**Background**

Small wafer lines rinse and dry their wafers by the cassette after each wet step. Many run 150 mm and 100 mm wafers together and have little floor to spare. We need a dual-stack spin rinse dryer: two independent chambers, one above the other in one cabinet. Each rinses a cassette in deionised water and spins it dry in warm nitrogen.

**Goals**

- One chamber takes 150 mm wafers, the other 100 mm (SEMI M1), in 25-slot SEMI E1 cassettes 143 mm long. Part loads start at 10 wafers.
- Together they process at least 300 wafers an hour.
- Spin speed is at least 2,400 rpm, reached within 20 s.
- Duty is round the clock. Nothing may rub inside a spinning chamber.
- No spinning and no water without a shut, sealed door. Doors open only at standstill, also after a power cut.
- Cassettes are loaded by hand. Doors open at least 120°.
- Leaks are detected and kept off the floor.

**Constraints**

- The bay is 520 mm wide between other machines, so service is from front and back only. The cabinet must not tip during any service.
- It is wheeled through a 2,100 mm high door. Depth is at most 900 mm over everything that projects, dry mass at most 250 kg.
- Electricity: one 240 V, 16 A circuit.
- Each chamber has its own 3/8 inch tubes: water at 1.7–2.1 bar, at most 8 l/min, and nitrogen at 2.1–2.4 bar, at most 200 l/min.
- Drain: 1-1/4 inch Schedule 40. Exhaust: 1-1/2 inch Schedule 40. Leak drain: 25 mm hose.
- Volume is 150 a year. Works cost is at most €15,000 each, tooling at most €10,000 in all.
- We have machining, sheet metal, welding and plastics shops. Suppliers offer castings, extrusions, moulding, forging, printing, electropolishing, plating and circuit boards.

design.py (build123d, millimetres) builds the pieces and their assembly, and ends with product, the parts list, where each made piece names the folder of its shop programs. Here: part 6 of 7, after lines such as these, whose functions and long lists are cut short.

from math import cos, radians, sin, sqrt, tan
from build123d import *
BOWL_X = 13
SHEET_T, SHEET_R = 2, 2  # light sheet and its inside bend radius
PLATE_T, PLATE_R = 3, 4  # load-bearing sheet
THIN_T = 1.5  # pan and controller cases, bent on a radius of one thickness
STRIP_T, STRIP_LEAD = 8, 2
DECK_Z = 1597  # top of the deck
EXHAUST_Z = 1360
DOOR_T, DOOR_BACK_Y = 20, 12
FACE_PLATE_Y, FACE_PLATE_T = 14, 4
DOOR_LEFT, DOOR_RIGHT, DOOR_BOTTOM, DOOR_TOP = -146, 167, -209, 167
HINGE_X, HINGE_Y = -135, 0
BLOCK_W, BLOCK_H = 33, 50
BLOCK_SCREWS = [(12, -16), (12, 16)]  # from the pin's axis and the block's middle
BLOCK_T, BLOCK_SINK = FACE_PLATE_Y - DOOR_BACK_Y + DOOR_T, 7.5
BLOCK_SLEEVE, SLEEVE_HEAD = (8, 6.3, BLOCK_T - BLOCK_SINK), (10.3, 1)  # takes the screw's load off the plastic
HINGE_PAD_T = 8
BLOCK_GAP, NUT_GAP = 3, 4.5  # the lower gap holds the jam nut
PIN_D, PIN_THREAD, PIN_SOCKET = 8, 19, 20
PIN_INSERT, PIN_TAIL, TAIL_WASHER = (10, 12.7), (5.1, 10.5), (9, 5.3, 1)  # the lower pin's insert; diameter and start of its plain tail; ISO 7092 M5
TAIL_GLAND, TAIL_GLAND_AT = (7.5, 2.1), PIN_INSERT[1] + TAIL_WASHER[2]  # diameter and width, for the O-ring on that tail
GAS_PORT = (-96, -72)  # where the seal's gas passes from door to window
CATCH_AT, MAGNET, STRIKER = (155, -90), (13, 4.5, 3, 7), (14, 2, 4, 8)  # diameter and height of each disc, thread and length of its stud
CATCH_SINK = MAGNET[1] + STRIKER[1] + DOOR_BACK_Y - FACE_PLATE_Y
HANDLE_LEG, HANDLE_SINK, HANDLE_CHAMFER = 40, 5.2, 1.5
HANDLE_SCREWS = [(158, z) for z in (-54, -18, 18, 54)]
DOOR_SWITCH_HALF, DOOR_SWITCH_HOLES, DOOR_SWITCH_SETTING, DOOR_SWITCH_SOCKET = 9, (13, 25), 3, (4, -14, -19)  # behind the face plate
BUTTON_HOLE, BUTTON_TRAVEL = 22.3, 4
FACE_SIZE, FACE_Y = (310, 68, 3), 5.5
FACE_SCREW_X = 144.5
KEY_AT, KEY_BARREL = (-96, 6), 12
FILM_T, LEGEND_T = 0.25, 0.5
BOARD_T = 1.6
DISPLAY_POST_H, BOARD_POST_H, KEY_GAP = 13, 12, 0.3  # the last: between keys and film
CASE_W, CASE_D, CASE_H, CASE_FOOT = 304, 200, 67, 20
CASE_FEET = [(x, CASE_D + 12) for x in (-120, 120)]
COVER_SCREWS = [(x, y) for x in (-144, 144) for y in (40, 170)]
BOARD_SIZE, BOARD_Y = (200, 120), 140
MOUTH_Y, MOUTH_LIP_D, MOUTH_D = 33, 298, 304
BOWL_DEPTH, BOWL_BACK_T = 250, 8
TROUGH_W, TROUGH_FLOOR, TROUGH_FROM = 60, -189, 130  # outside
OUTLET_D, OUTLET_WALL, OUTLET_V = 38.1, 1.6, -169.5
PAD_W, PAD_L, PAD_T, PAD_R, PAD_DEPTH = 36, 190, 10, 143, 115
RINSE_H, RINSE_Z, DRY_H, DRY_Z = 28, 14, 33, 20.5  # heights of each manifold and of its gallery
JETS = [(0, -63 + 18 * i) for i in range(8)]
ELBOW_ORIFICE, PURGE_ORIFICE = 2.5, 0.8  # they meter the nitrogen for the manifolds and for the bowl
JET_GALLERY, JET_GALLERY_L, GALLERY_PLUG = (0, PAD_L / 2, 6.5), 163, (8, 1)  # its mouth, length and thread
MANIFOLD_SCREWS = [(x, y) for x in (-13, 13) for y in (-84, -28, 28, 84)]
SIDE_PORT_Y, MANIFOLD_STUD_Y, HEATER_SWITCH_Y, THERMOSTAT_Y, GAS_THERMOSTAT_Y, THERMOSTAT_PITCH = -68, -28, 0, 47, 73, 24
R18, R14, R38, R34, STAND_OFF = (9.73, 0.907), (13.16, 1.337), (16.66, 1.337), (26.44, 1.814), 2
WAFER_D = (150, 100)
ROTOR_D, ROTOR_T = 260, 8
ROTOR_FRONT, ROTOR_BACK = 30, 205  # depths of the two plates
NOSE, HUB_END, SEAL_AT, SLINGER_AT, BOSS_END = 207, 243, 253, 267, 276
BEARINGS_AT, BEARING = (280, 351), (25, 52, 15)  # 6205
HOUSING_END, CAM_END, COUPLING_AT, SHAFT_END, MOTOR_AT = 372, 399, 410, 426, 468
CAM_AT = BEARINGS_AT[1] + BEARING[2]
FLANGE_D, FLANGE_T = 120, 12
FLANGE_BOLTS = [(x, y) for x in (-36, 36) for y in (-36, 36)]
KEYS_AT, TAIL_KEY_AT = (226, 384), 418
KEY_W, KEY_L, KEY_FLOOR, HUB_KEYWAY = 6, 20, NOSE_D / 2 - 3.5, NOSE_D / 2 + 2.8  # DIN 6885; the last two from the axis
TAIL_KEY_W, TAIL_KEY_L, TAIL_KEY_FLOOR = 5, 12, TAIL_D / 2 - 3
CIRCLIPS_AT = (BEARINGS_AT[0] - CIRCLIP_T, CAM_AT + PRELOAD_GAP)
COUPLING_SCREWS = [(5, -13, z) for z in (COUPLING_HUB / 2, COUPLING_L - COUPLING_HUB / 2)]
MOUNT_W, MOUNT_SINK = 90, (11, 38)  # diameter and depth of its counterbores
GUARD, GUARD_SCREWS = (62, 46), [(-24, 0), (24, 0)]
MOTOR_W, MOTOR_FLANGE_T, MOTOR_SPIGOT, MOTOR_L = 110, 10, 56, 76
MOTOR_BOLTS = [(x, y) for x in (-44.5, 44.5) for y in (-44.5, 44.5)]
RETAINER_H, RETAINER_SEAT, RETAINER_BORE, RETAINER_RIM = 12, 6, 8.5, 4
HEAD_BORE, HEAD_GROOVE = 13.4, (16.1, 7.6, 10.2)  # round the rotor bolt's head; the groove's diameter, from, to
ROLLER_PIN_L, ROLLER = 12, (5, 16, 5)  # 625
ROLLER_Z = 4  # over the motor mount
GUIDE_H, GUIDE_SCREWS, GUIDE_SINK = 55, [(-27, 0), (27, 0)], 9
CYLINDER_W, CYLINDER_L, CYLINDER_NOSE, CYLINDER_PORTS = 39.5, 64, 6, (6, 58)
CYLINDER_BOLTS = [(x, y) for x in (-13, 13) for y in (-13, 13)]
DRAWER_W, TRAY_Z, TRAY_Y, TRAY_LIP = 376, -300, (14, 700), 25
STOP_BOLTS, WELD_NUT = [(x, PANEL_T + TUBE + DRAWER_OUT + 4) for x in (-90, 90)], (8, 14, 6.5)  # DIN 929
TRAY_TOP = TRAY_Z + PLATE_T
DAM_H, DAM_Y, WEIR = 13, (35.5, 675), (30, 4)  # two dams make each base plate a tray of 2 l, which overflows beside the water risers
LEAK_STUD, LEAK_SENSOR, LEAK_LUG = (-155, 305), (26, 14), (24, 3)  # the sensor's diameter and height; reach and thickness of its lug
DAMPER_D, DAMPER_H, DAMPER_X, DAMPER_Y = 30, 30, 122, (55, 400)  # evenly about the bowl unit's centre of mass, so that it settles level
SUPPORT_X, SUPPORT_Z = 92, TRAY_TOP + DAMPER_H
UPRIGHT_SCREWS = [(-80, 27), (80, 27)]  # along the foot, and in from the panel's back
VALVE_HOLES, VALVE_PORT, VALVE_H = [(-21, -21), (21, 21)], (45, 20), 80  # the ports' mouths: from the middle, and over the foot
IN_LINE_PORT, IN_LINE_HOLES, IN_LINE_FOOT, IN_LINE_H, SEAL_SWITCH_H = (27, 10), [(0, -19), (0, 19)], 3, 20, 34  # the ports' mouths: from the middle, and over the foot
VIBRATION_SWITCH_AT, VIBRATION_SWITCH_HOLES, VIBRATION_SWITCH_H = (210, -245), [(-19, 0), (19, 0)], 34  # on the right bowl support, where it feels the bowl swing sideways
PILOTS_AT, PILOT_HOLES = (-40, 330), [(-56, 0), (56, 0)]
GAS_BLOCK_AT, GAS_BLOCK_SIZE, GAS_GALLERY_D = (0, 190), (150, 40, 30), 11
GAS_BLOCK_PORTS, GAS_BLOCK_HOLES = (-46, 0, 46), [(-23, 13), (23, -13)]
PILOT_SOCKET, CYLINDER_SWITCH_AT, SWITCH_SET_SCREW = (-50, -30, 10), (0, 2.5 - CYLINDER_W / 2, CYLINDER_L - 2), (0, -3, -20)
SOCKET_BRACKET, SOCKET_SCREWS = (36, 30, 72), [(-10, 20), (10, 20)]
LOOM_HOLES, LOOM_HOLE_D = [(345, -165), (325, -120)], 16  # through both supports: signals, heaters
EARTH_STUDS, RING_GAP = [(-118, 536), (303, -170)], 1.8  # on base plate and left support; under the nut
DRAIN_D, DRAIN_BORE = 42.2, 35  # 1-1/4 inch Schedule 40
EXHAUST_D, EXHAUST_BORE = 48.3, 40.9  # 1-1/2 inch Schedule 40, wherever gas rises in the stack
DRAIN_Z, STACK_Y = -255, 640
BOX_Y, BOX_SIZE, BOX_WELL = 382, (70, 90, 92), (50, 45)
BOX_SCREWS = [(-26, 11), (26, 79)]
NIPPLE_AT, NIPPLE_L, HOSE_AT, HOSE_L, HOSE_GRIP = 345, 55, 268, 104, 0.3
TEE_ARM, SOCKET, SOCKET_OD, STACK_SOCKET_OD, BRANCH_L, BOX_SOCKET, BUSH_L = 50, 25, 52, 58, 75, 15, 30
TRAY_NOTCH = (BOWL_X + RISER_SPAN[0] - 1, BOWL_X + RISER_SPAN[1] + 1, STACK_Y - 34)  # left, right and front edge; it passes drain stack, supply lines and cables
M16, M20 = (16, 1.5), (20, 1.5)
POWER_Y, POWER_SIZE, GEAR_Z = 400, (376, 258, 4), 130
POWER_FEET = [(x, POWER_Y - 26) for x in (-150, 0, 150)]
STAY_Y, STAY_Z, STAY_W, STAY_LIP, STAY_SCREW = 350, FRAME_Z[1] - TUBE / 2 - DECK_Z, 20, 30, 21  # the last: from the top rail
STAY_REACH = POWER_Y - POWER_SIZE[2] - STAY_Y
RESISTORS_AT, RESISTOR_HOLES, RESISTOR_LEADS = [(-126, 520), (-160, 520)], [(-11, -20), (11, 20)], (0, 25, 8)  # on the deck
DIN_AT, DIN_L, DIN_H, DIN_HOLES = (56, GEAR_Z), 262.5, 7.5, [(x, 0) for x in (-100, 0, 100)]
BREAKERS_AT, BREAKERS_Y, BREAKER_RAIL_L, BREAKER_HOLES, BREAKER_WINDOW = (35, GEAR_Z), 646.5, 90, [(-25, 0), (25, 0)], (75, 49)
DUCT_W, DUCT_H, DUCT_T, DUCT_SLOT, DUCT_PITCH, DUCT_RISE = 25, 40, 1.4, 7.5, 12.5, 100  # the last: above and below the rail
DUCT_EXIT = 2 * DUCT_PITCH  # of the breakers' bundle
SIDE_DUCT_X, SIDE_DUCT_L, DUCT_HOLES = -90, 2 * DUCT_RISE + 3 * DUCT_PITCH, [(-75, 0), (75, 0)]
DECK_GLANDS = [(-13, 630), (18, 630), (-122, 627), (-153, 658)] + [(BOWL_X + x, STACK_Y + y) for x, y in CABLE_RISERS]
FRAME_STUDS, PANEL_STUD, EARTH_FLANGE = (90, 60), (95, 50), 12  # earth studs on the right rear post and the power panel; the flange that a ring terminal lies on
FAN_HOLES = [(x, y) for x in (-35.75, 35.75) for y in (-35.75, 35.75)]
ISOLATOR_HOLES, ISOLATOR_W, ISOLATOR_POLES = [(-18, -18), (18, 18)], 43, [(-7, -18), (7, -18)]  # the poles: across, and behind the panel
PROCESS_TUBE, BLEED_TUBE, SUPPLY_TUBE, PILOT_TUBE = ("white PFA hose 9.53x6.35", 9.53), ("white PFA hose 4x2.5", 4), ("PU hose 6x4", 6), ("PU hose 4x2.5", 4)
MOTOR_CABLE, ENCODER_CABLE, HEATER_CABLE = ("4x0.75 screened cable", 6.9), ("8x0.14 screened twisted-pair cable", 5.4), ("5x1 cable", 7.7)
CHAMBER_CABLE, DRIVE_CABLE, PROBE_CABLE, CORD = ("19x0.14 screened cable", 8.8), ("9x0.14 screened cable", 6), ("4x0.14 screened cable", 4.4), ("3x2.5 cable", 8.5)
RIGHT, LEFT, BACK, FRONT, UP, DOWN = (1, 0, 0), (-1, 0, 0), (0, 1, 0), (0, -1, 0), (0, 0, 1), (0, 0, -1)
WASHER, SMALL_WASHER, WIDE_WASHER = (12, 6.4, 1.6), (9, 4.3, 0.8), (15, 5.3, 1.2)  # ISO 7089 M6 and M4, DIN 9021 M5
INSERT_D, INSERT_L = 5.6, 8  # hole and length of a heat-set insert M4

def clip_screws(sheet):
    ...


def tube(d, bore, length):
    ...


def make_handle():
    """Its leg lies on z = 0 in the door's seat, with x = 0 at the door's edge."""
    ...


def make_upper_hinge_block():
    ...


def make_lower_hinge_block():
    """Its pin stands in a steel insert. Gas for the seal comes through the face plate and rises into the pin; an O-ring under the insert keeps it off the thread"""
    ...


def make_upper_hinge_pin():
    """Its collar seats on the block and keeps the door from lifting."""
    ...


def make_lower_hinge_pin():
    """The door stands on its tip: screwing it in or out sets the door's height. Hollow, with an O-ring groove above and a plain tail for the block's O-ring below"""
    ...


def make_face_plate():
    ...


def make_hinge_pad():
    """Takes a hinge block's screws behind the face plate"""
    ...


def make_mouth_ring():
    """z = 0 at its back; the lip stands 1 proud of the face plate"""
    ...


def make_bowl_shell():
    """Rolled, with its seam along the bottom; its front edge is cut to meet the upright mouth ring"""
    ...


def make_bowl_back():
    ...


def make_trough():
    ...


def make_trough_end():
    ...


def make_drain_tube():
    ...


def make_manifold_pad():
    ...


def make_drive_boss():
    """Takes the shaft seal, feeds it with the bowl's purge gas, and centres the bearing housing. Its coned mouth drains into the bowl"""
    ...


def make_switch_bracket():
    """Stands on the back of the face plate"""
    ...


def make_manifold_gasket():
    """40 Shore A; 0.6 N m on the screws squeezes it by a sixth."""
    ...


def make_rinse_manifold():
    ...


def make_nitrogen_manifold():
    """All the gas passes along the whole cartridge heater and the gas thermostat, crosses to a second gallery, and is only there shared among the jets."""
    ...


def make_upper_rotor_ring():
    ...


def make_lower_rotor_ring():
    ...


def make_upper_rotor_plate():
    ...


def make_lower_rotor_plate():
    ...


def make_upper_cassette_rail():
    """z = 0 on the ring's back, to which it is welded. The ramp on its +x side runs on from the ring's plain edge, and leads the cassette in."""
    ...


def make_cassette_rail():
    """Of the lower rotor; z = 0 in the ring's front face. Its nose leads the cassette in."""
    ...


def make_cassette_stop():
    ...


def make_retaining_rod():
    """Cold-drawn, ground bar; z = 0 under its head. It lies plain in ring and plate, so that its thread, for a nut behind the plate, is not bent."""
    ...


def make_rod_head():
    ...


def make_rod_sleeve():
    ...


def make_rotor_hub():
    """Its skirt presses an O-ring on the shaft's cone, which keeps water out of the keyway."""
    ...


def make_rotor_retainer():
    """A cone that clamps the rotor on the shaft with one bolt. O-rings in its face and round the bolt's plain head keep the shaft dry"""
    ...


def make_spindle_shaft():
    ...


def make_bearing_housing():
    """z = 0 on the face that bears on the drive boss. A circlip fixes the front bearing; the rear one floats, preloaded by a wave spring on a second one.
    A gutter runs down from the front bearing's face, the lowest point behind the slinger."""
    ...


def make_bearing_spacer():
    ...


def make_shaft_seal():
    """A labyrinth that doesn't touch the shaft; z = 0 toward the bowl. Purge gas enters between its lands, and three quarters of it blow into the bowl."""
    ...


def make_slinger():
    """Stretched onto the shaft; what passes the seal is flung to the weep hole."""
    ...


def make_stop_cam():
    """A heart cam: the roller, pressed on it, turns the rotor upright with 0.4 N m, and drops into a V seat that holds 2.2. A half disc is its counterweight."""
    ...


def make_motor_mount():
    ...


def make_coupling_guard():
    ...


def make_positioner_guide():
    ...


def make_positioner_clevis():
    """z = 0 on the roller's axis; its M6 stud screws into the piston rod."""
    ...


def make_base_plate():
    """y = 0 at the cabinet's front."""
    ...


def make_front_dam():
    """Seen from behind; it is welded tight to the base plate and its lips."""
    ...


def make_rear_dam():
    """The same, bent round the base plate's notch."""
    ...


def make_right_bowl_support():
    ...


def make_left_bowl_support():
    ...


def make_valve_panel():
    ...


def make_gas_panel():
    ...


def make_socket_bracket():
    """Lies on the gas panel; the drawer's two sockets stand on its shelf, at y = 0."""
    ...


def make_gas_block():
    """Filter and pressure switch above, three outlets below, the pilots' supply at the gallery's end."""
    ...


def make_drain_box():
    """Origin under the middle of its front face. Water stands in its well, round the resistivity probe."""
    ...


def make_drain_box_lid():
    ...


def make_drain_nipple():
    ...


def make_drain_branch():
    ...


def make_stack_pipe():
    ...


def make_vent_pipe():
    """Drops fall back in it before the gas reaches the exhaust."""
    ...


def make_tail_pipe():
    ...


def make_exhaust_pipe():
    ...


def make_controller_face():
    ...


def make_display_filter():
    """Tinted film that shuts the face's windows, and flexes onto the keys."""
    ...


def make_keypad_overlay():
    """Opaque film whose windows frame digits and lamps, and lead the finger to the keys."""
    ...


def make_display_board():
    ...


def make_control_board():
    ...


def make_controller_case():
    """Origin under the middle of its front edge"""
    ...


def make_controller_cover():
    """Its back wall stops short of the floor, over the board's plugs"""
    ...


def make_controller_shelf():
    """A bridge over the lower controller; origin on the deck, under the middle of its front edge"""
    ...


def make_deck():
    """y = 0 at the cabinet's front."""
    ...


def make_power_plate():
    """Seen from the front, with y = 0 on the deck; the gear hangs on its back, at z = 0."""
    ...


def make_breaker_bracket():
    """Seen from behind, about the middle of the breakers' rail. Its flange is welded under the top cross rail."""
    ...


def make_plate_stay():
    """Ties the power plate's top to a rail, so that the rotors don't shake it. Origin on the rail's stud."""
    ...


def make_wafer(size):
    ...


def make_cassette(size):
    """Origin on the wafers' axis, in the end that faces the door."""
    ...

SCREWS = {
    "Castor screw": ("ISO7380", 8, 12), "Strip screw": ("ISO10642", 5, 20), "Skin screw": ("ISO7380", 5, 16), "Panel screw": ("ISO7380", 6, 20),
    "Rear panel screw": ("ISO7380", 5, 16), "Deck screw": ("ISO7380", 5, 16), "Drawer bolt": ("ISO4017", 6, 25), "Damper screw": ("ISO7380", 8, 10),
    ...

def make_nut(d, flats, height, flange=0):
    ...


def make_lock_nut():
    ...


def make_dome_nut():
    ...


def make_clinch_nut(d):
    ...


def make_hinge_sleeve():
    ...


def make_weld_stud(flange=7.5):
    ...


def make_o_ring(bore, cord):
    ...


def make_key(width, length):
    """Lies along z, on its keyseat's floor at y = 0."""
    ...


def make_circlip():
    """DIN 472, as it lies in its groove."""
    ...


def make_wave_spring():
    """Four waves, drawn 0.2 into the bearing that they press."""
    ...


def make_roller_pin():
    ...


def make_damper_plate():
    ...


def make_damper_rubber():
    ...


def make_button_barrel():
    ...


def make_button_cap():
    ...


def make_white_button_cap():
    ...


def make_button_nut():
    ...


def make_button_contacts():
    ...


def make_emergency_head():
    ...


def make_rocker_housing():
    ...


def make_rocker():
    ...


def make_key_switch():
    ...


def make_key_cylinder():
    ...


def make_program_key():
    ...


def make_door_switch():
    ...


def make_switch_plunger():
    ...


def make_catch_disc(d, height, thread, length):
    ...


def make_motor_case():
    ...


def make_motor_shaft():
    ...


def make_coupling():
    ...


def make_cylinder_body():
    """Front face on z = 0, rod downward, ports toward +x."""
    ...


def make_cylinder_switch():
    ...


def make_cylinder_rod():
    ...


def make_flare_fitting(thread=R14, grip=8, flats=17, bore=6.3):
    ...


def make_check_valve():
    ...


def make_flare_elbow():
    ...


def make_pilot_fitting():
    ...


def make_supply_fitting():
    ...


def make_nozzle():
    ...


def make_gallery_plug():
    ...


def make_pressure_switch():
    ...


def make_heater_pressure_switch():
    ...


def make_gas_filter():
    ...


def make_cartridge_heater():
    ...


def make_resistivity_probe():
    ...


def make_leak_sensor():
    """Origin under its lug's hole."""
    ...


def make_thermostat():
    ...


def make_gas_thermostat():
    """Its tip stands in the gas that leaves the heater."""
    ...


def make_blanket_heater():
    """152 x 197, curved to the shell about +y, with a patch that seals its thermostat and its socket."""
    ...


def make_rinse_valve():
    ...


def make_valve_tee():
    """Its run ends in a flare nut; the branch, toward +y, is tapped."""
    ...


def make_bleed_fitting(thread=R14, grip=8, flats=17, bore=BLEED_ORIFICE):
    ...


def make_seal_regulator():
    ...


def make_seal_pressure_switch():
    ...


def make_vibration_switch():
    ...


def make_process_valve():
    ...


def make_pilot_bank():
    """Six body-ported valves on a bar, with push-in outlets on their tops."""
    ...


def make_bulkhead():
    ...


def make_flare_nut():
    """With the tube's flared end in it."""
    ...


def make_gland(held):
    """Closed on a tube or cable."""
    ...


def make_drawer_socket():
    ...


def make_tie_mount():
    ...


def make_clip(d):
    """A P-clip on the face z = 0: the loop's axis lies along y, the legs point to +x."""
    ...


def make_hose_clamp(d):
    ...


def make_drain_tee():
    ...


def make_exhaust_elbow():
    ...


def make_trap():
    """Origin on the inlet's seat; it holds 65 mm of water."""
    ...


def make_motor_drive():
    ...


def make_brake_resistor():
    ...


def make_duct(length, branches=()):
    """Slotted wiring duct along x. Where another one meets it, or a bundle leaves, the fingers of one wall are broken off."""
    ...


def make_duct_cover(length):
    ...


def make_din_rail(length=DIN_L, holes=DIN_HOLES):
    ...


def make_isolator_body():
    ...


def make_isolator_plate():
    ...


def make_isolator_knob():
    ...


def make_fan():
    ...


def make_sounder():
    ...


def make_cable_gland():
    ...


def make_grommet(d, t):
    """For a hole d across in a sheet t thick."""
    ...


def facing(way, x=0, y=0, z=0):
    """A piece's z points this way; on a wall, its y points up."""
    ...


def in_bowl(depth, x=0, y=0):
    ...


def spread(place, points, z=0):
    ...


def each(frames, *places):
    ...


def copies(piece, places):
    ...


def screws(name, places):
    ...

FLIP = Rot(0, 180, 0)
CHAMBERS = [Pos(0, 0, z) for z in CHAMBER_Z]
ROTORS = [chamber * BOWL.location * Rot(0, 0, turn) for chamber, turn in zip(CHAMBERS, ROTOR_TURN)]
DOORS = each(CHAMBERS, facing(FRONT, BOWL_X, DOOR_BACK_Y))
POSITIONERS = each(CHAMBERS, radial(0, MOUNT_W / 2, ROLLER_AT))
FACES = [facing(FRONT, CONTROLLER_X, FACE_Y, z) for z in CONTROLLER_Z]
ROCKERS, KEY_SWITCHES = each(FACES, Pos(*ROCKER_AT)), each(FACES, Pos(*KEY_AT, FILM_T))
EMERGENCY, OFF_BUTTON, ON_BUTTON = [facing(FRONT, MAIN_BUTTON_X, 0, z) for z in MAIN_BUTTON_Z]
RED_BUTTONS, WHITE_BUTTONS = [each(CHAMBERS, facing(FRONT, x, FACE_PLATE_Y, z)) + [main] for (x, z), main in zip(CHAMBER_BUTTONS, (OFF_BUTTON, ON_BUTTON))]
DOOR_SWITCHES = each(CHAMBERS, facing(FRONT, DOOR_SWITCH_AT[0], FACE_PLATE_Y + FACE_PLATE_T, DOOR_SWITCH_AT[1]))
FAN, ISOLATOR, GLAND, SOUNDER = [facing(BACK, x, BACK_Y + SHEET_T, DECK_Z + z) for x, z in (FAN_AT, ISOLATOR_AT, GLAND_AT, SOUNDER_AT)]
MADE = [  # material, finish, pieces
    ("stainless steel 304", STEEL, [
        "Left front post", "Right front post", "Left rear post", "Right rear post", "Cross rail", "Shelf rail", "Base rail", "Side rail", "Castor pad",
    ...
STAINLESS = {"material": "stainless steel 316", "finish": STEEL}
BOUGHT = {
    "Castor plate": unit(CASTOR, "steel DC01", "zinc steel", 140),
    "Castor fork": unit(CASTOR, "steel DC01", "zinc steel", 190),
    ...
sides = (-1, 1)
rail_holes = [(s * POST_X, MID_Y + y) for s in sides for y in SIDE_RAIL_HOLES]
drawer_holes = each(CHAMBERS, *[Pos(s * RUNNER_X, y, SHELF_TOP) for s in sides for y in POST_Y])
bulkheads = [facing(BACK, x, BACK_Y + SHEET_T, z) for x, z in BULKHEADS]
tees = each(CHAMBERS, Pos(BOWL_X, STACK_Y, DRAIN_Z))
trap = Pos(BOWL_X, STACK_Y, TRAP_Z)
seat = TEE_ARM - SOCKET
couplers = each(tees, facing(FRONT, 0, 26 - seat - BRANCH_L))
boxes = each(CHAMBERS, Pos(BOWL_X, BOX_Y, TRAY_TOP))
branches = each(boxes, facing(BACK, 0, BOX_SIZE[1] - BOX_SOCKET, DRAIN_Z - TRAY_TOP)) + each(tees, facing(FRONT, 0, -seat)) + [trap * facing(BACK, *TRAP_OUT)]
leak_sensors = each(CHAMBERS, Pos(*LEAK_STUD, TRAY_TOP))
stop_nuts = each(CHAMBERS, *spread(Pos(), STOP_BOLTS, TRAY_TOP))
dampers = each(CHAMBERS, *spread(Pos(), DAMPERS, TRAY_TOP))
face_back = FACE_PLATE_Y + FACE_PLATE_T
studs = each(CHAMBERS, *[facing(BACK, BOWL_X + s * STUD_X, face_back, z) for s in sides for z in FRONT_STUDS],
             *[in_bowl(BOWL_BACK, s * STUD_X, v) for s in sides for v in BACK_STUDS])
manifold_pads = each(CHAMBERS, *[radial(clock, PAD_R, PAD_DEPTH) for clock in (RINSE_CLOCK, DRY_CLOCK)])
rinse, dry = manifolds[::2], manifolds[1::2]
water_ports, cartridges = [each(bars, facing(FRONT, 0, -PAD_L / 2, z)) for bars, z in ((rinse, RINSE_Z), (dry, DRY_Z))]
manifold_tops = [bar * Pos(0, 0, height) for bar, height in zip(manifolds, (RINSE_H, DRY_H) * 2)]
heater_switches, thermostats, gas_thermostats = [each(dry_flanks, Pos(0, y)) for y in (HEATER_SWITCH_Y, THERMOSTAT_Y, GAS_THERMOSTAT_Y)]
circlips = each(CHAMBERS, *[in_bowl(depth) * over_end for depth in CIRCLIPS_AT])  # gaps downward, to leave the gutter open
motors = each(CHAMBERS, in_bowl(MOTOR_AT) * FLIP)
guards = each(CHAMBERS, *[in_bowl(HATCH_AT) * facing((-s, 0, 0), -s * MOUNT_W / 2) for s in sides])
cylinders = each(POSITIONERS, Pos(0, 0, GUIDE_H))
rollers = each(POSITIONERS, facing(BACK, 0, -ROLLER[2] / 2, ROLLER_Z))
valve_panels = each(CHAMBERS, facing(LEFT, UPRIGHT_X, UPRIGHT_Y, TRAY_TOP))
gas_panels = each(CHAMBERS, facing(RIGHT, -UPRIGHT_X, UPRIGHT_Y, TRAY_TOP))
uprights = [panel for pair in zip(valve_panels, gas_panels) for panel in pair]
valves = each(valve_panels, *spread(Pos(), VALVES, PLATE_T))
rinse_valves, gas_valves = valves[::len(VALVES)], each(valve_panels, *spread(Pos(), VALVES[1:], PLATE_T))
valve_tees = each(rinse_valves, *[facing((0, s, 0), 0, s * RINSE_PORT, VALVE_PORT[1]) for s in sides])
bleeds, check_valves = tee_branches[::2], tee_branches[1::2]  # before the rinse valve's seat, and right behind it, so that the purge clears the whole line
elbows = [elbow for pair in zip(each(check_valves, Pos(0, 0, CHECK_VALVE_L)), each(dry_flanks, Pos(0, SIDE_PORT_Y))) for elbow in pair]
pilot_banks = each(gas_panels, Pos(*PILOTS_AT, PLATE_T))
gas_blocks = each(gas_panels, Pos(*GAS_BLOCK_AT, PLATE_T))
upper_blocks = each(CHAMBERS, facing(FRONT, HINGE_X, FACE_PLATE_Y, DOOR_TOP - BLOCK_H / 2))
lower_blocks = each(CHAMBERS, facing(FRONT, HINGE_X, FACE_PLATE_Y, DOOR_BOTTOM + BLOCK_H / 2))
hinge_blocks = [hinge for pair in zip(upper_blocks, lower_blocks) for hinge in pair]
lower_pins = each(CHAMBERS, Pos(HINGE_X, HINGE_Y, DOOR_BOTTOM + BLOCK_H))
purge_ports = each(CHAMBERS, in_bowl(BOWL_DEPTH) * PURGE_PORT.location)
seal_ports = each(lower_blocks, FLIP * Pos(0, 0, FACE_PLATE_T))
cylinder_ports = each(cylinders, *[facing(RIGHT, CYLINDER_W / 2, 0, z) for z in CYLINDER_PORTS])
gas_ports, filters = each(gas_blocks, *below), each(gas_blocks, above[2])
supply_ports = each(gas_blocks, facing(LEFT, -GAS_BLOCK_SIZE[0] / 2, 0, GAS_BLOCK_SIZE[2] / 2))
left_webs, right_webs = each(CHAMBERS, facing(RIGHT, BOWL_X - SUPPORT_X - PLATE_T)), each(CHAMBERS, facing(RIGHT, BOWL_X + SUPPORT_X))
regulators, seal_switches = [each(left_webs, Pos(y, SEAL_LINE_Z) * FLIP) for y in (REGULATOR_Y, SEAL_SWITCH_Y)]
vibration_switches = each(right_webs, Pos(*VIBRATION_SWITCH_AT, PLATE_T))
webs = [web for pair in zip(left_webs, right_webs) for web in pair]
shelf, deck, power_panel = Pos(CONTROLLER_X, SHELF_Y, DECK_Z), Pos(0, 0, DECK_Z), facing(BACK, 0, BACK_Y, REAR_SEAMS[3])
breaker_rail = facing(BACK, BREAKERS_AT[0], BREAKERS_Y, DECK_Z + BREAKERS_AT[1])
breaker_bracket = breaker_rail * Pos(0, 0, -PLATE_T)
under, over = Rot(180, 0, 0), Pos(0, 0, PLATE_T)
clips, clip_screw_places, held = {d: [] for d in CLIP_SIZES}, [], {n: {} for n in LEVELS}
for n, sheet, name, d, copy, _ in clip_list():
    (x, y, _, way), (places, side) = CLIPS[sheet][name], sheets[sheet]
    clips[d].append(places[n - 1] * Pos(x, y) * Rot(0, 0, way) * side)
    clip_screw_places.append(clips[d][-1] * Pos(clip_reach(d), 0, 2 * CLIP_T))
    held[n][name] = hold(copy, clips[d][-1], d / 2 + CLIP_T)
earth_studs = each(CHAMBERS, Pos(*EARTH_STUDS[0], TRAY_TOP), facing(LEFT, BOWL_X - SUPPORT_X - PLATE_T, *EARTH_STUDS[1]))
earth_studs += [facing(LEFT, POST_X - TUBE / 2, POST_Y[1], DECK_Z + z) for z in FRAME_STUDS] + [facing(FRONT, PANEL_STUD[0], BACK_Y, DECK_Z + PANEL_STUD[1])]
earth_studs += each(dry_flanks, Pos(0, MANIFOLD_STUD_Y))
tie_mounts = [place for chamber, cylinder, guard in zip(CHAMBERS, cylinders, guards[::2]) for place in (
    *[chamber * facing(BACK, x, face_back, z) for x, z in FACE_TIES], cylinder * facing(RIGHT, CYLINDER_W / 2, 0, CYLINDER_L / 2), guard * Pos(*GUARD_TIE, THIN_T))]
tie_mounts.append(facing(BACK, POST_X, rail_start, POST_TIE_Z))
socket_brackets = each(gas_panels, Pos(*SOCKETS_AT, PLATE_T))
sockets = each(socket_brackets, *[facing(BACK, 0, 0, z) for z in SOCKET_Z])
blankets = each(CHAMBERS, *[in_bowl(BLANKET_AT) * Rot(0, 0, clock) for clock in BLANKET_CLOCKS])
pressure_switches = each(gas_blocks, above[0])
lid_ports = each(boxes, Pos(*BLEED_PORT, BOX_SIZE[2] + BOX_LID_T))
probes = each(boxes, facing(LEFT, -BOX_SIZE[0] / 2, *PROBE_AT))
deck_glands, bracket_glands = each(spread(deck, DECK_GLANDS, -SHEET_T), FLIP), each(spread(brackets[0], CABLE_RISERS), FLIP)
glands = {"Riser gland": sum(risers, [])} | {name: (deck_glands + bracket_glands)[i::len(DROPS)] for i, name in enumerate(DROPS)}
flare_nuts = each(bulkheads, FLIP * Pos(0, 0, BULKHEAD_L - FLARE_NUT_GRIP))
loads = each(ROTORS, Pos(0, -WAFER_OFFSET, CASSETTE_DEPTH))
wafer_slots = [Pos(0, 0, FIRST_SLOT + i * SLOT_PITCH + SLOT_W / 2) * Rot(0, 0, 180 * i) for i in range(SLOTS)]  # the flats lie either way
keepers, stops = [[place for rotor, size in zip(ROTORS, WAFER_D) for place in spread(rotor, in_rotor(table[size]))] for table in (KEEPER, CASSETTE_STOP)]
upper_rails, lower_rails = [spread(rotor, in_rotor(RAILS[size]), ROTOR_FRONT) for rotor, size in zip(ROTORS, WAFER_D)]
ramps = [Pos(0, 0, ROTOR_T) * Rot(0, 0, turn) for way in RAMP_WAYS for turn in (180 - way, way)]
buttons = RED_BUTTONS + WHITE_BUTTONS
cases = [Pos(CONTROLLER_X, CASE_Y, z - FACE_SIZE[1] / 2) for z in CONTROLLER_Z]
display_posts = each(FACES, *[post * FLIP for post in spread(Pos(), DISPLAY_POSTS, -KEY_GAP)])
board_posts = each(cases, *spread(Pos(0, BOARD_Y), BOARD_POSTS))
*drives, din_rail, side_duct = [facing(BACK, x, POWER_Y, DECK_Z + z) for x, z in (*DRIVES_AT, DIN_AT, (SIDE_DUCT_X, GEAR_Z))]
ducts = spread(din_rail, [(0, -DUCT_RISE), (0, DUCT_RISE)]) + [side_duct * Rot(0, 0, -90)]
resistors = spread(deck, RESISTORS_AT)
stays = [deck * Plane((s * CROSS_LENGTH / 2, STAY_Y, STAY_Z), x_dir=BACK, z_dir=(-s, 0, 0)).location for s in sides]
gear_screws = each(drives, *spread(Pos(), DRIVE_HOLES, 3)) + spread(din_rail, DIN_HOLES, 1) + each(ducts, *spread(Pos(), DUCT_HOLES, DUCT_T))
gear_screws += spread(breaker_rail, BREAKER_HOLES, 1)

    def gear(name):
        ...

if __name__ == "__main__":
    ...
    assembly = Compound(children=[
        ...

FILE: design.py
        *copies(make_catch_disc(*MAGNET), each(CHAMBERS, facing(FRONT, CATCH_AT[0], FACE_PLATE_Y, CATCH_AT[1]))),  # Door magnet
        *copies(make_catch_disc(*STRIKER), each(CHAMBERS, facing(BACK, CATCH_AT[0], DOOR_BACK_Y - CATCH_SINK, CATCH_AT[1]))),  # Magnet striker
        *copies(make_o_ring(6, 2), each(DOORS, Pos(*GAS_PORT, 0.75))),  # Window O-ring
        *screws("Duct plug", each(CHAMBERS, facing(LEFT, DOOR_LEFT + 0.5, HINGE_Y, GAS_PORT[1]))),  # Duct plug
        *copies(make_handle(), each(DOORS, Pos(DOOR_RIGHT - BOWL_X, 0, HANDLE_SINK))),  # Handle
        *screws("Handle screw", each(CHAMBERS, *[facing(BACK, x, DOOR_BACK_Y - HANDLE_SINK + SHEET_T, z) for x, z in HANDLE_SCREWS])),  # Handle screw
        *copies(make_upper_hinge_block(), upper_blocks),  # Upper hinge block
        *copies(make_lower_hinge_block(), lower_blocks),  # Lower hinge block
        *copies(make_hinge_sleeve(), each(hinge_blocks, *spread(Pos(), BLOCK_SCREWS))),  # Hinge sleeve
        *screws("Hinge screw", each(hinge_blocks, *spread(Pos(), BLOCK_SCREWS, BLOCK_T - BLOCK_SINK + SLEEVE_HEAD[1]))),  # Hinge screw
        *copies(make_upper_hinge_pin(), each(CHAMBERS, facing(DOWN, HINGE_X, HINGE_Y, DOOR_TOP - BLOCK_H))),  # Upper hinge pin
        *copies(make_lower_hinge_pin(), lower_pins),  # Lower hinge pin
        *copies(tube(PIN_INSERT[0], PIN_D, PIN_INSERT[1]), each(lower_pins, Pos(0, 0, -PIN_INSERT[1]))),  # Hinge insert
        *copies(tube(*TAIL_WASHER), each(lower_pins, Pos(0, 0, -TAIL_GLAND_AT))),  # Tail washer
        *copies(make_o_ring(5, 1.5), each(lower_pins, Pos(0, 0, 0.75 - TAIL_GLAND_AT - TAIL_GLAND[1]))),  # Tail O-ring
        *copies(make_nut(8, 13, 4), lower_pins),  # Jam nut
        *copies(make_o_ring(5.5, 1.5), each(lower_pins, Pos(0, 0, NUT_GAP + PIN_SOCKET / 2))),  # Pin O-ring
        *copies(make_o_ring(6, 2), each(lower_blocks, Pos(0, 0, 0.75))),  # Hinge O-ring
        *copies(make_pilot_fitting(), seal_ports),  # Seal fitting
        *copies(make_switch_bracket(), each(DOOR_SWITCHES, Pos(DOOR_SWITCH_HALF, 0))),  # Switch bracket
        *copies(make_door_switch(), DOOR_SWITCHES),  # Door switch
        *copies(make_switch_plunger(), DOOR_SWITCHES),  # Switch plunger
        *screws("Switch screw", each(DOOR_SWITCHES, *[facing(RIGHT, DOOR_SWITCH_HALF + SHEET_T, 0, -z) for z in DOOR_SWITCH_HOLES])),  # Switch screw

        *copies(make_face_plate(), each(CHAMBERS, facing(FRONT, 0, face_back))),  # Face plate
        *copies(make_hinge_pad(), each(hinge_blocks, Pos(0, 0, -FACE_PLATE_T - HINGE_PAD_T))),  # Hinge pad
        *copies(make_mouth_ring(), each(CHAMBERS, facing(FRONT, BOWL_X, MOUTH_Y))),  # Mouth ring
        *copies(make_bowl_shell(), each(CHAMBERS, in_bowl(0))),  # Bowl shell
        *copies(make_bowl_back(), each(CHAMBERS, in_bowl(BOWL_DEPTH))),  # Bowl back
        *copies(make_trough(), each(CHAMBERS, in_bowl(TROUGH_FROM, 0, TROUGH_FLOOR))),  # Trough
        *copies(make_trough_end(), each(CHAMBERS, in_bowl(TROUGH_FROM - SHEET_T, 0, TROUGH_FLOOR))),  # Trough end
        *copies(make_drain_tube(), each(CHAMBERS, in_bowl(BOWL_DEPTH, 0, OUTLET_V))),  # Drain tube
        *copies(make_drive_boss(), each(CHAMBERS, in_bowl(BOWL_DEPTH))),  # Drive boss
        *copies(make_manifold_pad(), manifold_pads),  # Manifold pad

        *copies(make_weld_stud(), studs),  # Weld stud
        *copies(make_blanket_heater(), blankets),  # Blanket heater
        *copies(make_manifold_gasket(), each(manifold_pads, Pos(0, 0, PAD_T))),  # Manifold gasket
        *copies(make_rinse_manifold(), rinse),  # Rinse manifold
        *copies(make_nitrogen_manifold(), dry),  # Nitrogen manifold
        *copies(tube(*SMALL_WASHER), each(manifold_tops, *spread(Pos(), MANIFOLD_SCREWS))),  # Manifold washer
        *screws("Manifold screw", each(manifold_tops[::2], *spread(Pos(), MANIFOLD_SCREWS, SMALL_WASHER[2]))),  # Manifold screw
        *screws("Long manifold screw", each(manifold_tops[1::2], *spread(Pos(), MANIFOLD_SCREWS, SMALL_WASHER[2]))),  # Long manifold screw
        *copies(tube(INSERT_D, 4, INSERT_L), each(rinse, Pos(*clip_screws("Rinse manifold")) * Pos(0, 0, RINSE_H - INSERT_L))),  # Block insert
        *copies(make_gallery_plug(), each(dry, facing(BACK, *JET_GALLERY))),  # Gallery plug
        *copies(make_check_valve(), check_valves),  # Check valve
        *copies(make_nozzle(), each(rinse, *spread(FLIP, JETS))),  # Nozzle
        *copies(make_flare_fitting(), water_ports),  # Water fitting
        *copies(make_flare_elbow(), elbows),  # Manifold elbow
        *copies(make_cartridge_heater(), cartridges),  # Cartridge heater
        *copies(make_thermostat(), thermostats),  # Thermostat
        *screws("Thermostat screw", each(thermostats, *[Pos(0, s * THERMOSTAT_PITCH / 2, 0.7) for s in sides])),  # Thermostat screw
        *copies(make_gas_thermostat(), gas_thermostats),  # Gas thermostat
        *copies(make_heater_pressure_switch(), heater_switches),  # Heater pressure switch
        *copies(make_flare_fitting(R18, 6, 14, PURGE_ORIFICE), purge_ports),  # Purge fitting

        ROTORS[0] * Pos(0, 0, ROTOR_FRONT) * make_upper_rotor_ring(),  # Upper rotor ring-1
        ROTORS[1] * Pos(0, 0, ROTOR_FRONT) * make_lower_rotor_ring(),  # Lower rotor ring-1
        ROTORS[0] * Pos(0, 0, ROTOR_BACK) * make_upper_rotor_plate(),  # Upper rotor plate-1
        ROTORS[1] * Pos(0, 0, ROTOR_BACK) * make_lower_rotor_plate(),  # Lower rotor plate-1
        *copies(make_rotor_hub(), each(ROTORS, Pos(0, 0, ROTOR_BACK))),  # Rotor hub
        *copies(make_upper_cassette_rail(), [rail * ramp for rail, ramp in zip(upper_rails, ramps)]),  # Upper cassette rail
        *copies(make_cassette_rail(), lower_rails),  # Cassette rail
        *copies(make_cassette_stop(), each(stops, Pos(0, 0, ROTOR_BACK))),  # Cassette stop
        *copies(make_retaining_rod(), each(keepers, Pos(0, 0, ROTOR_FRONT))),  # Retaining rod
        *copies(make_rod_head(), each(keepers, Pos(0, 0, ROTOR_FRONT))),  # Rod head
        *copies(make_rod_sleeve(), each(keepers, Pos(0, 0, ROTOR_BACK) * FLIP)),  # Rod sleeve
        *copies(make_dome_nut(), each(keepers, Pos(0, 0, ROTOR_BACK + ROTOR_T))),  # Rod nut
        *copies(make_rotor_retainer(), each(ROTORS, Pos(0, 0, ROTOR_BACK))),  # Rotor retainer
        *copies(make_o_ring(28, 2), each(ROTORS, Pos(0, 0, ROTOR_BACK - 0.75))),  # Retainer O-ring
        *copies(make_o_ring(28, 2), each(ROTORS, Pos(0, 0, HUB_END + 1))),  # Hub O-ring
        *copies(make_o_ring(12.5, 2), each(ROTORS, Pos(0, 0, ROTOR_BACK - sum(HEAD_GROOVE[1:]) / 2))),  # Bolt O-ring
        *screws("Rotor bolt", each(ROTORS, Pos(0, 0, ROTOR_BACK - RETAINER_SEAT) * FLIP)),  # Rotor bolt
        loads[0] * make_cassette(WAFER_D[0]),  # Upper cassette-1
        loads[1] * make_cassette(WAFER_D[1]),  # Lower cassette-1
        *copies(make_wafer(WAFER_D[0]), each(loads[:1], *wafer_slots)),  # Upper wafer
        *copies(make_wafer(WAFER_D[1]), each(loads[1:], *wafer_slots)),  # Lower wafer

        *copies(make_spindle_shaft(), each(ROTORS, Pos(0, 0, NOSE))),  # Spindle shaft
        *copies(make_key(KEY_W, KEY_L), each(ROTORS, *[Pos(0, KEY_FLOOR, s) for s in KEYS_AT])),  # Shaft key
        *copies(make_key(TAIL_KEY_W, TAIL_KEY_L), each(ROTORS, Pos(0, TAIL_KEY_FLOOR, TAIL_KEY_AT))),  # Coupling key
        *copies(make_shaft_seal(), each(CHAMBERS, in_bowl(SEAL_AT))),  # Shaft seal
        *copies(make_slinger(), each(ROTORS, Pos(0, 0, SLINGER_AT))),  # Slinger
        *copies(make_bearing_housing(), each(CHAMBERS, in_bowl(BOSS_END))),  # Bearing housing
        *screws("Housing bolt", each(CHAMBERS, *spread(in_bowl(BOSS_END), FLANGE_BOLTS, FLANGE_T))),  # Housing bolt
        *copies(tube(33.6, BEARING[0], BEARING[2]), each(ROTORS, *[Pos(0, 0, s) for s in BEARINGS_AT])),  # Bearing inner ring
        *copies(tube(BEARING[1], 33.7, BEARING[2]), each(CHAMBERS, *[in_bowl(s) for s in BEARINGS_AT])),  # Bearing outer ring
        *copies(make_circlip(), circlips),  # Bearing circlip
        *copies(make_wave_spring(), each(CHAMBERS, in_bowl(CIRCLIPS_AT[1]) * FLIP)),  # Bearing wave spring
        *copies(make_bearing_spacer(), each(ROTORS, Pos(0, 0, BEARINGS_AT[0] + BEARING[2]))),  # Bearing spacer
        *copies(make_stop_cam(), each(ROTORS, Pos(0, 0, CAM_AT))),  # Stop cam
        *copies(make_nut(20, 27, 6), each(ROTORS, Pos(0, 0, CAM_END))),  # Shaft nut
        *copies(make_coupling(), each(ROTORS, Pos(0, 0, COUPLING_AT))),  # Coupling
        *screws("Coupling screw", each(ROTORS, *[facing(RIGHT, x, y, COUPLING_AT + z) for x, y, z in COUPLING_SCREWS])),  # Coupling screw
        *copies(make_motor_mount(), each(CHAMBERS, in_bowl(HOUSING_END))),  # Motor mount
        *screws("Mount screw", each(CHAMBERS, *spread(in_bowl(MOTOR_AT - MOUNT_SINK[1]), FLANGE_BOLTS))),  # Mount screw
        *copies(make_coupling_guard(), guards),  # Coupling guard
        *screws("Guard screw", each(guards, *spread(Pos(), GUARD_SCREWS, THIN_T))),  # Guard screw
        *copies(make_motor_case(), motors),  # Motor case
        *copies(make_motor_shaft(), each(ROTORS, Pos(0, 0, MOTOR_AT) * FLIP)),  # Motor shaft
        *screws("Motor screw", each(motors, *spread(FLIP, MOTOR_BOLTS, MOTOR_FLANGE_T))),  # Motor screw
        *copies(make_positioner_guide(), POSITIONERS),  # Positioner guide
        *copies(tube(*WASHER), each(cylinders, *spread(Pos(), GUIDE_SCREWS, -GUIDE_SINK))),  # Guide washer
        *screws("Guide screw", each(cylinders, *spread(Pos(), GUIDE_SCREWS, WASHER[2] - GUIDE_SINK))),  # Guide screw
        *copies(make_cylinder_body(), cylinders),  # Cylinder body
        *copies(make_cylinder_rod(), cylinders),  # Cylinder rod
        *screws("Cylinder screw", each(cylinders, *spread(Pos(), CYLINDER_BOLTS, CYLINDER_L))),  # Cylinder screw
        *copies(make_pilot_fitting(), cylinder_ports),  # Cylinder fitting
        *copies(make_positioner_clevis(), each(POSITIONERS, Pos(0, 0, ROLLER_Z))),  # Positioner clevis
        *copies(make_roller_pin(), each(rollers, Pos(0, 0, (ROLLER[2] - ROLLER_PIN_L) / 2))),  # Roller pin
        *copies(tube(8.5, ROLLER[0], ROLLER[2]), rollers),  # Roller inner ring
        *copies(tube(ROLLER[1], 8.6, ROLLER[2]), rollers),  # Roller outer ring

        *copies(make_base_plate(), each(CHAMBERS, Pos(0, 0, TRAY_Z))),  # Base plate
        *copies(make_front_dam(), each(CHAMBERS, facing(BACK, 0, DAM_Y[0], TRAY_TOP))),  # Front dam
        *copies(make_rear_dam(), each(CHAMBERS, facing(BACK, 0, TRAY_NOTCH[2] - 1 - SHEET_T, TRAY_TOP))),  # Rear dam
        *copies(make_weld_stud(), leak_sensors),  # Sensor stud
        *copies(make_leak_sensor(), leak_sensors),  # Leak sensor
        *copies(make_nut(6, 10, 6, flange=14.2), each(leak_sensors, Pos(0, 0, LEAK_LUG[1]))),  # Sensor nut
        *screws("Drawer bolt", each(drawer_holes, Pos(0, 0, STRIP_T + PLATE_T))),  # Drawer bolt
        *copies(make_nut(*WELD_NUT), stop_nuts),  # Stop nut
        *screws("Stop bolt", each(stop_nuts, Pos(0, 0, WELD_NUT[2]))),  # Stop bolt
        *copies(make_damper_plate(), each(dampers, Pos(), Pos(0, 0, DAMPER_H) * FLIP)),  # Damper plate
        *copies(make_damper_rubber(), dampers),  # Damper rubber
        *screws("Damper screw", each(dampers, FLIP * Pos(0, 0, PLATE_T), Pos(0, 0, DAMPER_H + PLATE_T))),  # Damper screw
        *copies(make_left_bowl_support(), each(CHAMBERS, facing(RIGHT, BOWL_X - SUPPORT_X))),  # Left bowl support
        *copies(make_right_bowl_support(), right_webs),  # Right bowl support
        *copies(make_nut(6, 10, 6, flange=14.2), each(studs, Pos(0, 0, PLATE_T))),  # Support nut
        *copies(make_valve_panel(), valve_panels),  # Valve panel
        *copies(make_gas_panel(), gas_panels),  # Gas panel
        *screws("Upright screw", each(uprights, *[facing(FRONT, x, -PLATE_T, z) for x, z in UPRIGHT_SCREWS])),  # Upright screw
        *copies(make_lock_nut(), each(uprights, *[facing(BACK, x, PLATE_T, z) for x, z in UPRIGHT_SCREWS])),  # Upright nut
        *copies(make_process_valve(), gas_valves),  # Process valve
        *copies(make_rinse_valve(), rinse_valves),  # Rinse valve
        *copies(make_valve_tee(), valve_tees),  # Valve tee
        *copies(make_bleed_fitting(), bleeds),  # Bleed fitting
        *copies(make_bleed_fitting(R18, 6, 14, 2.5), lid_ports),  # Lid fitting
        *copies(make_seal_regulator(), regulators),  # Seal regulator
        *copies(make_seal_pressure_switch(), seal_switches),  # Seal pressure switch
        *screws("Seal line screw", [screw for pair in zip(regulators, seal_switches) for screw in each(pair, *spread(Pos(), IN_LINE_HOLES, IN_LINE_FOOT))]),  # Seal line screw
        *copies(make_vibration_switch(), vibration_switches),  # Vibration switch
        *screws("Vibration screw", each(vibration_switches, *spread(Pos(), VIBRATION_SWITCH_HOLES, IN_LINE_FOOT))),  # Vibration screw
        *screws("Valve screw", each(valves, *spread(Pos(), VALVE_HOLES, 5))),  # Valve screw
        *copies(make_pilot_bank(), pilot_banks),  # Pilot bank
        *screws("Pilot bank screw", each(pilot_banks, *spread(Pos(), PILOT_HOLES, 20))),  # Pilot bank screw
        *copies(make_gas_block(), gas_blocks),  # Gas block
        *screws("Gas block screw", each(gas_blocks, *spread(Pos(), GAS_BLOCK_HOLES, GAS_BLOCK_SIZE[2]))),  # Gas block screw
        *copies(make_gas_filter(), filters),  # Gas filter
        *copies(make_pressure_switch(), pressure_switches),  # Pressure switch
        *copies(make_flare_fitting(), gas_ports),  # Gas fitting
        *copies(make_supply_fitting(), supply_ports),  # Supply fitting
        *copies(make_clip(3), clips[3]),  # Clip 3
        *copies(make_clip(4), clips[4]),  # Clip 4
        *copies(make_clip(5), clips[5]),  # Clip 5
        *copies(make_clip(6), clips[6]),  # Clip 6
        *copies(make_clip(8), clips[8]),  # Clip 8
        *copies(make_clip(9), clips[9]),  # Clip 9
        *copies(make_clip(10), clips[10]),  # Clip 10
        *copies(make_clip(15), clips[15]),  # Clip 15
        *copies(make_clip(18), clips[18]),  # Clip 18
        *screws("Clip screw", clip_screw_places),  # Clip screw
        *copies(make_tie_mount(), tie_mounts),  # Tie mount
        *copies(make_grommet(LOOM_HOLE_D, PLATE_T), each(webs, *spread(Pos(), LOOM_HOLES))),  # Loom grommet
        *copies(make_weld_stud(EARTH_FLANGE), earth_studs),  # Earth stud
        *copies(make_nut(6, 10, 6, flange=14.2), each(earth_studs, Pos(0, 0, RING_GAP))),  # Earth nut
        *copies(make_socket_bracket(), socket_brackets),  # Socket bracket
        *screws("Bracket screw", each(socket_brackets, *spread(Pos(), SOCKET_SCREWS, SHEET_T))),  # Bracket screw
        *copies(make_drawer_socket(), sockets[::2]),  # Signal socket
        *copies(make_drawer_socket(), sockets[1::2]),  # Heater socket
        *copies(make_nut(M20[0], 24, 3), each(sockets, FLIP * Pos(0, 0, SHEET_T))),  # Socket nut
        *copies(make_cylinder_switch(), each(cylinders, Pos(CYLINDER_SWITCH_AT))),  # Cylinder switch
        *screws("Switch set screw", each(cylinders, Pos(CYLINDER_SWITCH_AT) * facing(FRONT, *SWITCH_SET_SCREW))),  # Switch set screw

        *copies(tube(46, OUTLET_D - HOSE_GRIP, HOSE_L), each(CHAMBERS, in_bowl(HOSE_AT, 0, OUTLET_V))),  # Drain hose
        *copies(make_hose_clamp(46), each(CHAMBERS, *[in_bowl(HOSE_AT + s, 0, OUTLET_V) for s in (6, HOSE_L - 18)])),  # Hose clamp
        *copies(make_drain_nipple(), each(CHAMBERS, in_bowl(NIPPLE_AT, 0, OUTLET_V))),  # Drain nipple
        *copies(make_drain_box(), boxes),  # Drain box
        *copies(make_drain_box_lid(), each(boxes, Pos(0, 0, BOX_SIZE[2]))),  # Drain box lid
        *screws("Drain box screw", each(boxes, *[facing(DOWN, x, y, -PLATE_T) for x, y in BOX_SCREWS])),  # Drain box screw
        *copies(make_resistivity_probe(), probes),  # Resistivity probe
        *copies(make_drain_branch(), branches),  # Drain branch
        *copies(tube(SOCKET_OD, DRAIN_D - HOSE_GRIP, 60), couplers),  # Drain coupler
        *copies(make_hose_clamp(SOCKET_OD), each(couplers, Pos(0, 0, 6), Pos(0, 0, 42))),  # Coupler clamp
        *copies(make_drain_tee(), tees),  # Drain tee
        tees[1] * Pos(0, 0, seat) * make_stack_pipe(),  # Stack pipe-1
        tees[0] * Pos(0, 0, seat) * make_vent_pipe(),  # Vent pipe-1
        tees[1] * facing(DOWN, z=-seat) * tube(EXHAUST_D, DRAIN_D + 0.1, BUSH_L),  # Reducing bush-1
        trap * make_tail_pipe(),  # Tail pipe-1
        trap * make_trap(),  # Trap-1
        Pos(BOWL_X, STACK_Y, EXHAUST_Z) * make_exhaust_elbow(),  # Exhaust elbow-1
        facing(BACK, BOWL_X, STACK_Y + seat, EXHAUST_Z) * make_exhaust_pipe(),  # Exhaust pipe-1
        *copies(make_bulkhead(), bulkheads),  # Bulkhead
        *copies(make_nut(16, 22, 5), each(bulkheads, FLIP * Pos(0, 0, SHEET_T))),  # Bulkhead nut
        *copies(make_flare_nut(), flare_nuts),  # Flare nut
        *copies(make_gland(PROCESS_TUBE), glands["Riser gland"]),  # Riser gland
        *copies(make_gland(MOTOR_CABLE), glands["Motor gland"]),  # Motor gland
        *copies(make_gland(ENCODER_CABLE), glands["Encoder gland"]),  # Encoder gland
        *copies(make_gland(HEATER_CABLE), glands["Heater gland"]),  # Heater gland
        *copies(make_gland(CHAMBER_CABLE), glands["Control gland"]),  # Control gland
        *copies(make_nut(16, 22, 5), each(glands["Riser gland"] + bracket_glands, FLIP * over) + spread(deck, DECK_GLANDS)),  # Riser nut

        *copies(make_button_barrel(), buttons),  # Button barrel
        *copies(make_button_cap(), RED_BUTTONS),  # Red button
        *copies(make_white_button_cap(), WHITE_BUTTONS),  # White button
        *copies(make_button_nut(), each(buttons, Pos(0, 0, -FACE_PLATE_T))),  # Button nut
        *copies(make_button_contacts(), buttons),  # Button contacts
        EMERGENCY * tube(50, BUTTON_HOLE, LEGEND_T),  # Emergency legend-1
        EMERGENCY * Pos(0, 0, LEGEND_T) * make_button_barrel(),  # Emergency barrel-1
        EMERGENCY * Pos(0, 0, LEGEND_T) * make_emergency_head(),  # Emergency head-1
        EMERGENCY * Pos(0, 0, -FACE_PLATE_T) * make_button_nut(),  # Emergency nut-1
        EMERGENCY * Pos(0, 0, LEGEND_T) * make_button_contacts(),  # Emergency contacts-1

        *copies(make_controller_face(), each(FACES, Pos(0, 0, -FACE_SIZE[2]))),  # Controller face
        *copies(make_display_filter(), FACES),  # Display filter
        *copies(make_keypad_overlay(), each(FACES, Pos(0, 0, FILM_T))),  # Keypad overlay
        *screws("Face screw", each(FACES, *[Pos(s * FACE_SCREW_X, 0) for s in sides])),  # Face screw
        *copies(make_rocker_housing(), ROCKERS),  # Rocker housing
        *copies(make_rocker(), ROCKERS),  # Rocker
        *copies(make_key_switch(), KEY_SWITCHES),  # Key switch
        *copies(make_key_cylinder(), KEY_SWITCHES),  # Key cylinder
        KEY_SWITCHES[1] * make_program_key(),  # Program key-1
        *copies(make_nut(KEY_BARREL, 14, 2.5), each(KEY_SWITCHES, FLIP * Pos(0, 0, FILM_T + FACE_SIZE[2]))),  # Key switch nut
        *copies(tube(4.2, 3, DISPLAY_POST_H), display_posts),  # Display standoff
        *copies(make_display_board(), each(FACES, Pos(0, 0, -KEY_GAP - DISPLAY_POST_H - BOARD_T))),  # Display board
        *copies(make_controller_case(), cases),  # Controller case
        *copies(tube(4.2, 3, BOARD_POST_H), board_posts),  # Board standoff
        *copies(make_control_board(), each(cases, Pos(0, BOARD_Y, BOARD_POST_H))),  # Control board
        *screws("Board screw", each(display_posts, Pos(0, 0, DISPLAY_POST_H + BOARD_T)) + each(board_posts, Pos(0, 0, BOARD_POST_H + BOARD_T))),  # Board screw
        *copies(make_controller_cover(), each(cases, Pos(0, 0, CASE_H))),  # Controller cover
        *screws("Cover screw", each(cases, *spread(Pos(), COVER_SCREWS, CASE_H + THIN_T))),  # Cover screw
        *screws("Case screw", each(cases, *spread(Pos(), CASE_FEET, THIN_T))),  # Case screw
        *copies(make_clinch_nut(4), each(cases, *[facing(DOWN, x, y, -SHEET_T) for x, y in CASE_FEET])),  # Case nut
        shelf * make_controller_shelf(),  # Controller shelf-1

        Pos(0, 0, DECK_Z - SHEET_T) * make_deck(),  # Deck-1
        *screws("Deck screw", spread(deck, rail_holes)),  # Deck screw
        *screws("Power plate screw", spread(deck, POWER_FEET, POWER_SIZE[2])),  # Power plate screw
        *copies(make_clinch_nut(5), each(spread(deck, POWER_FEET, -SHEET_T), FLIP)),  # Deck nut
        facing(FRONT, 0, POWER_Y, DECK_Z) * make_power_plate(),  # Power plate-1
        *copies(make_plate_stay(), stays),  # Plate stay
        *copies(make_weld_stud(), stays),  # Stay stud
        *copies(make_nut(6, 10, 6, flange=14.2), each(stays, over)),  # Stay nut

        *screws("Stay screw", each(stays, facing(LEFT, STAY_REACH - PLATE_T, 0, STAY_SCREW))),  # Stay screw
        *copies(make_motor_drive(), drives),  # Motor drive
        *copies(make_duct(DIN_L, [DUCT_EXIT]), ducts[:2]),  # Rail duct
        *copies(make_duct_cover(DIN_L), each(ducts[:2], Pos(0, 0, DUCT_H))),  # Rail duct cover
        ducts[2] * make_duct(SIDE_DUCT_L, (-DUCT_RISE, DUCT_RISE)),  # Side duct-1
        ducts[2] * Pos(0, 0, DUCT_H) * make_duct_cover(SIDE_DUCT_L),  # Side duct cover-1
        din_rail * make_din_rail(),  # DIN rail-1
        breaker_bracket * make_breaker_bracket(),  # Breaker bracket-1
        breaker_rail * make_din_rail(BREAKER_RAIL_L, BREAKER_HOLES),  # Breaker rail-1
        *screws("Gear screw", gear_screws),  # Gear screw
        *copies(make_brake_resistor(), resistors),  # Brake resistor
        *screws("Resistor screw", each(resistors, *spread(Pos(), RESISTOR_HOLES, 2.5))),  # Resistor screw
        *gear("Main breaker"),  # Main breaker
        *gear("Power supply"),  # Power supply
        *gear("Contactor"),  # Contactor
        *gear("Chamber breaker"),  # Chamber breaker
        *gear("Heater relay"),  # Heater relay
        *gear("Terminal"),  # Terminal
        *gear("Earth terminal"),  # Earth terminal
        *gear("Control terminal"),  # Control terminal
        *gear("End stop"),  # End stop
        FAN * Pos(0, 0, -SHEET_T) * make_fan(),  # Fan-1
        *screws("Fan screw", spread(FAN, FAN_HOLES)),  # Fan screw
        ISOLATOR * Pos(0, 0, -SHEET_T) * make_isolator_body(),  # Isolator body-1
        ISOLATOR * make_isolator_plate(),  # Isolator plate-1
        ISOLATOR * make_isolator_knob(),  # Isolator knob-1
        *screws("Isolator screw", spread(ISOLATOR, ISOLATOR_HOLES, 5)),  # Isolator screw
        SOUNDER * make_sounder(),  # Sounder-1
        SOUNDER * Pos(0, 0, -SHEET_T) * make_button_nut(),  # Sounder nut-1
        GLAND * make_cable_gland(),  # Cable gland-1
        GLAND * FLIP * Pos(0, 0, SHEET_T) * make_nut(20, 26, 6),  # Gland nut-1
    ])

    pieces = {name: {"folder": name.lower().replace(" ", "_"), "material": material, "finish": finish} for material, finish, names in MADE for name in names}
    pieces |= BOUGHT | {name: {"bought": f"{standard} M{d}x{length}", **STAINLESS} for name, (standard, d, length) in SCREWS.items()}
    pieces["Face screw"]["finish"] = "blackened steel"
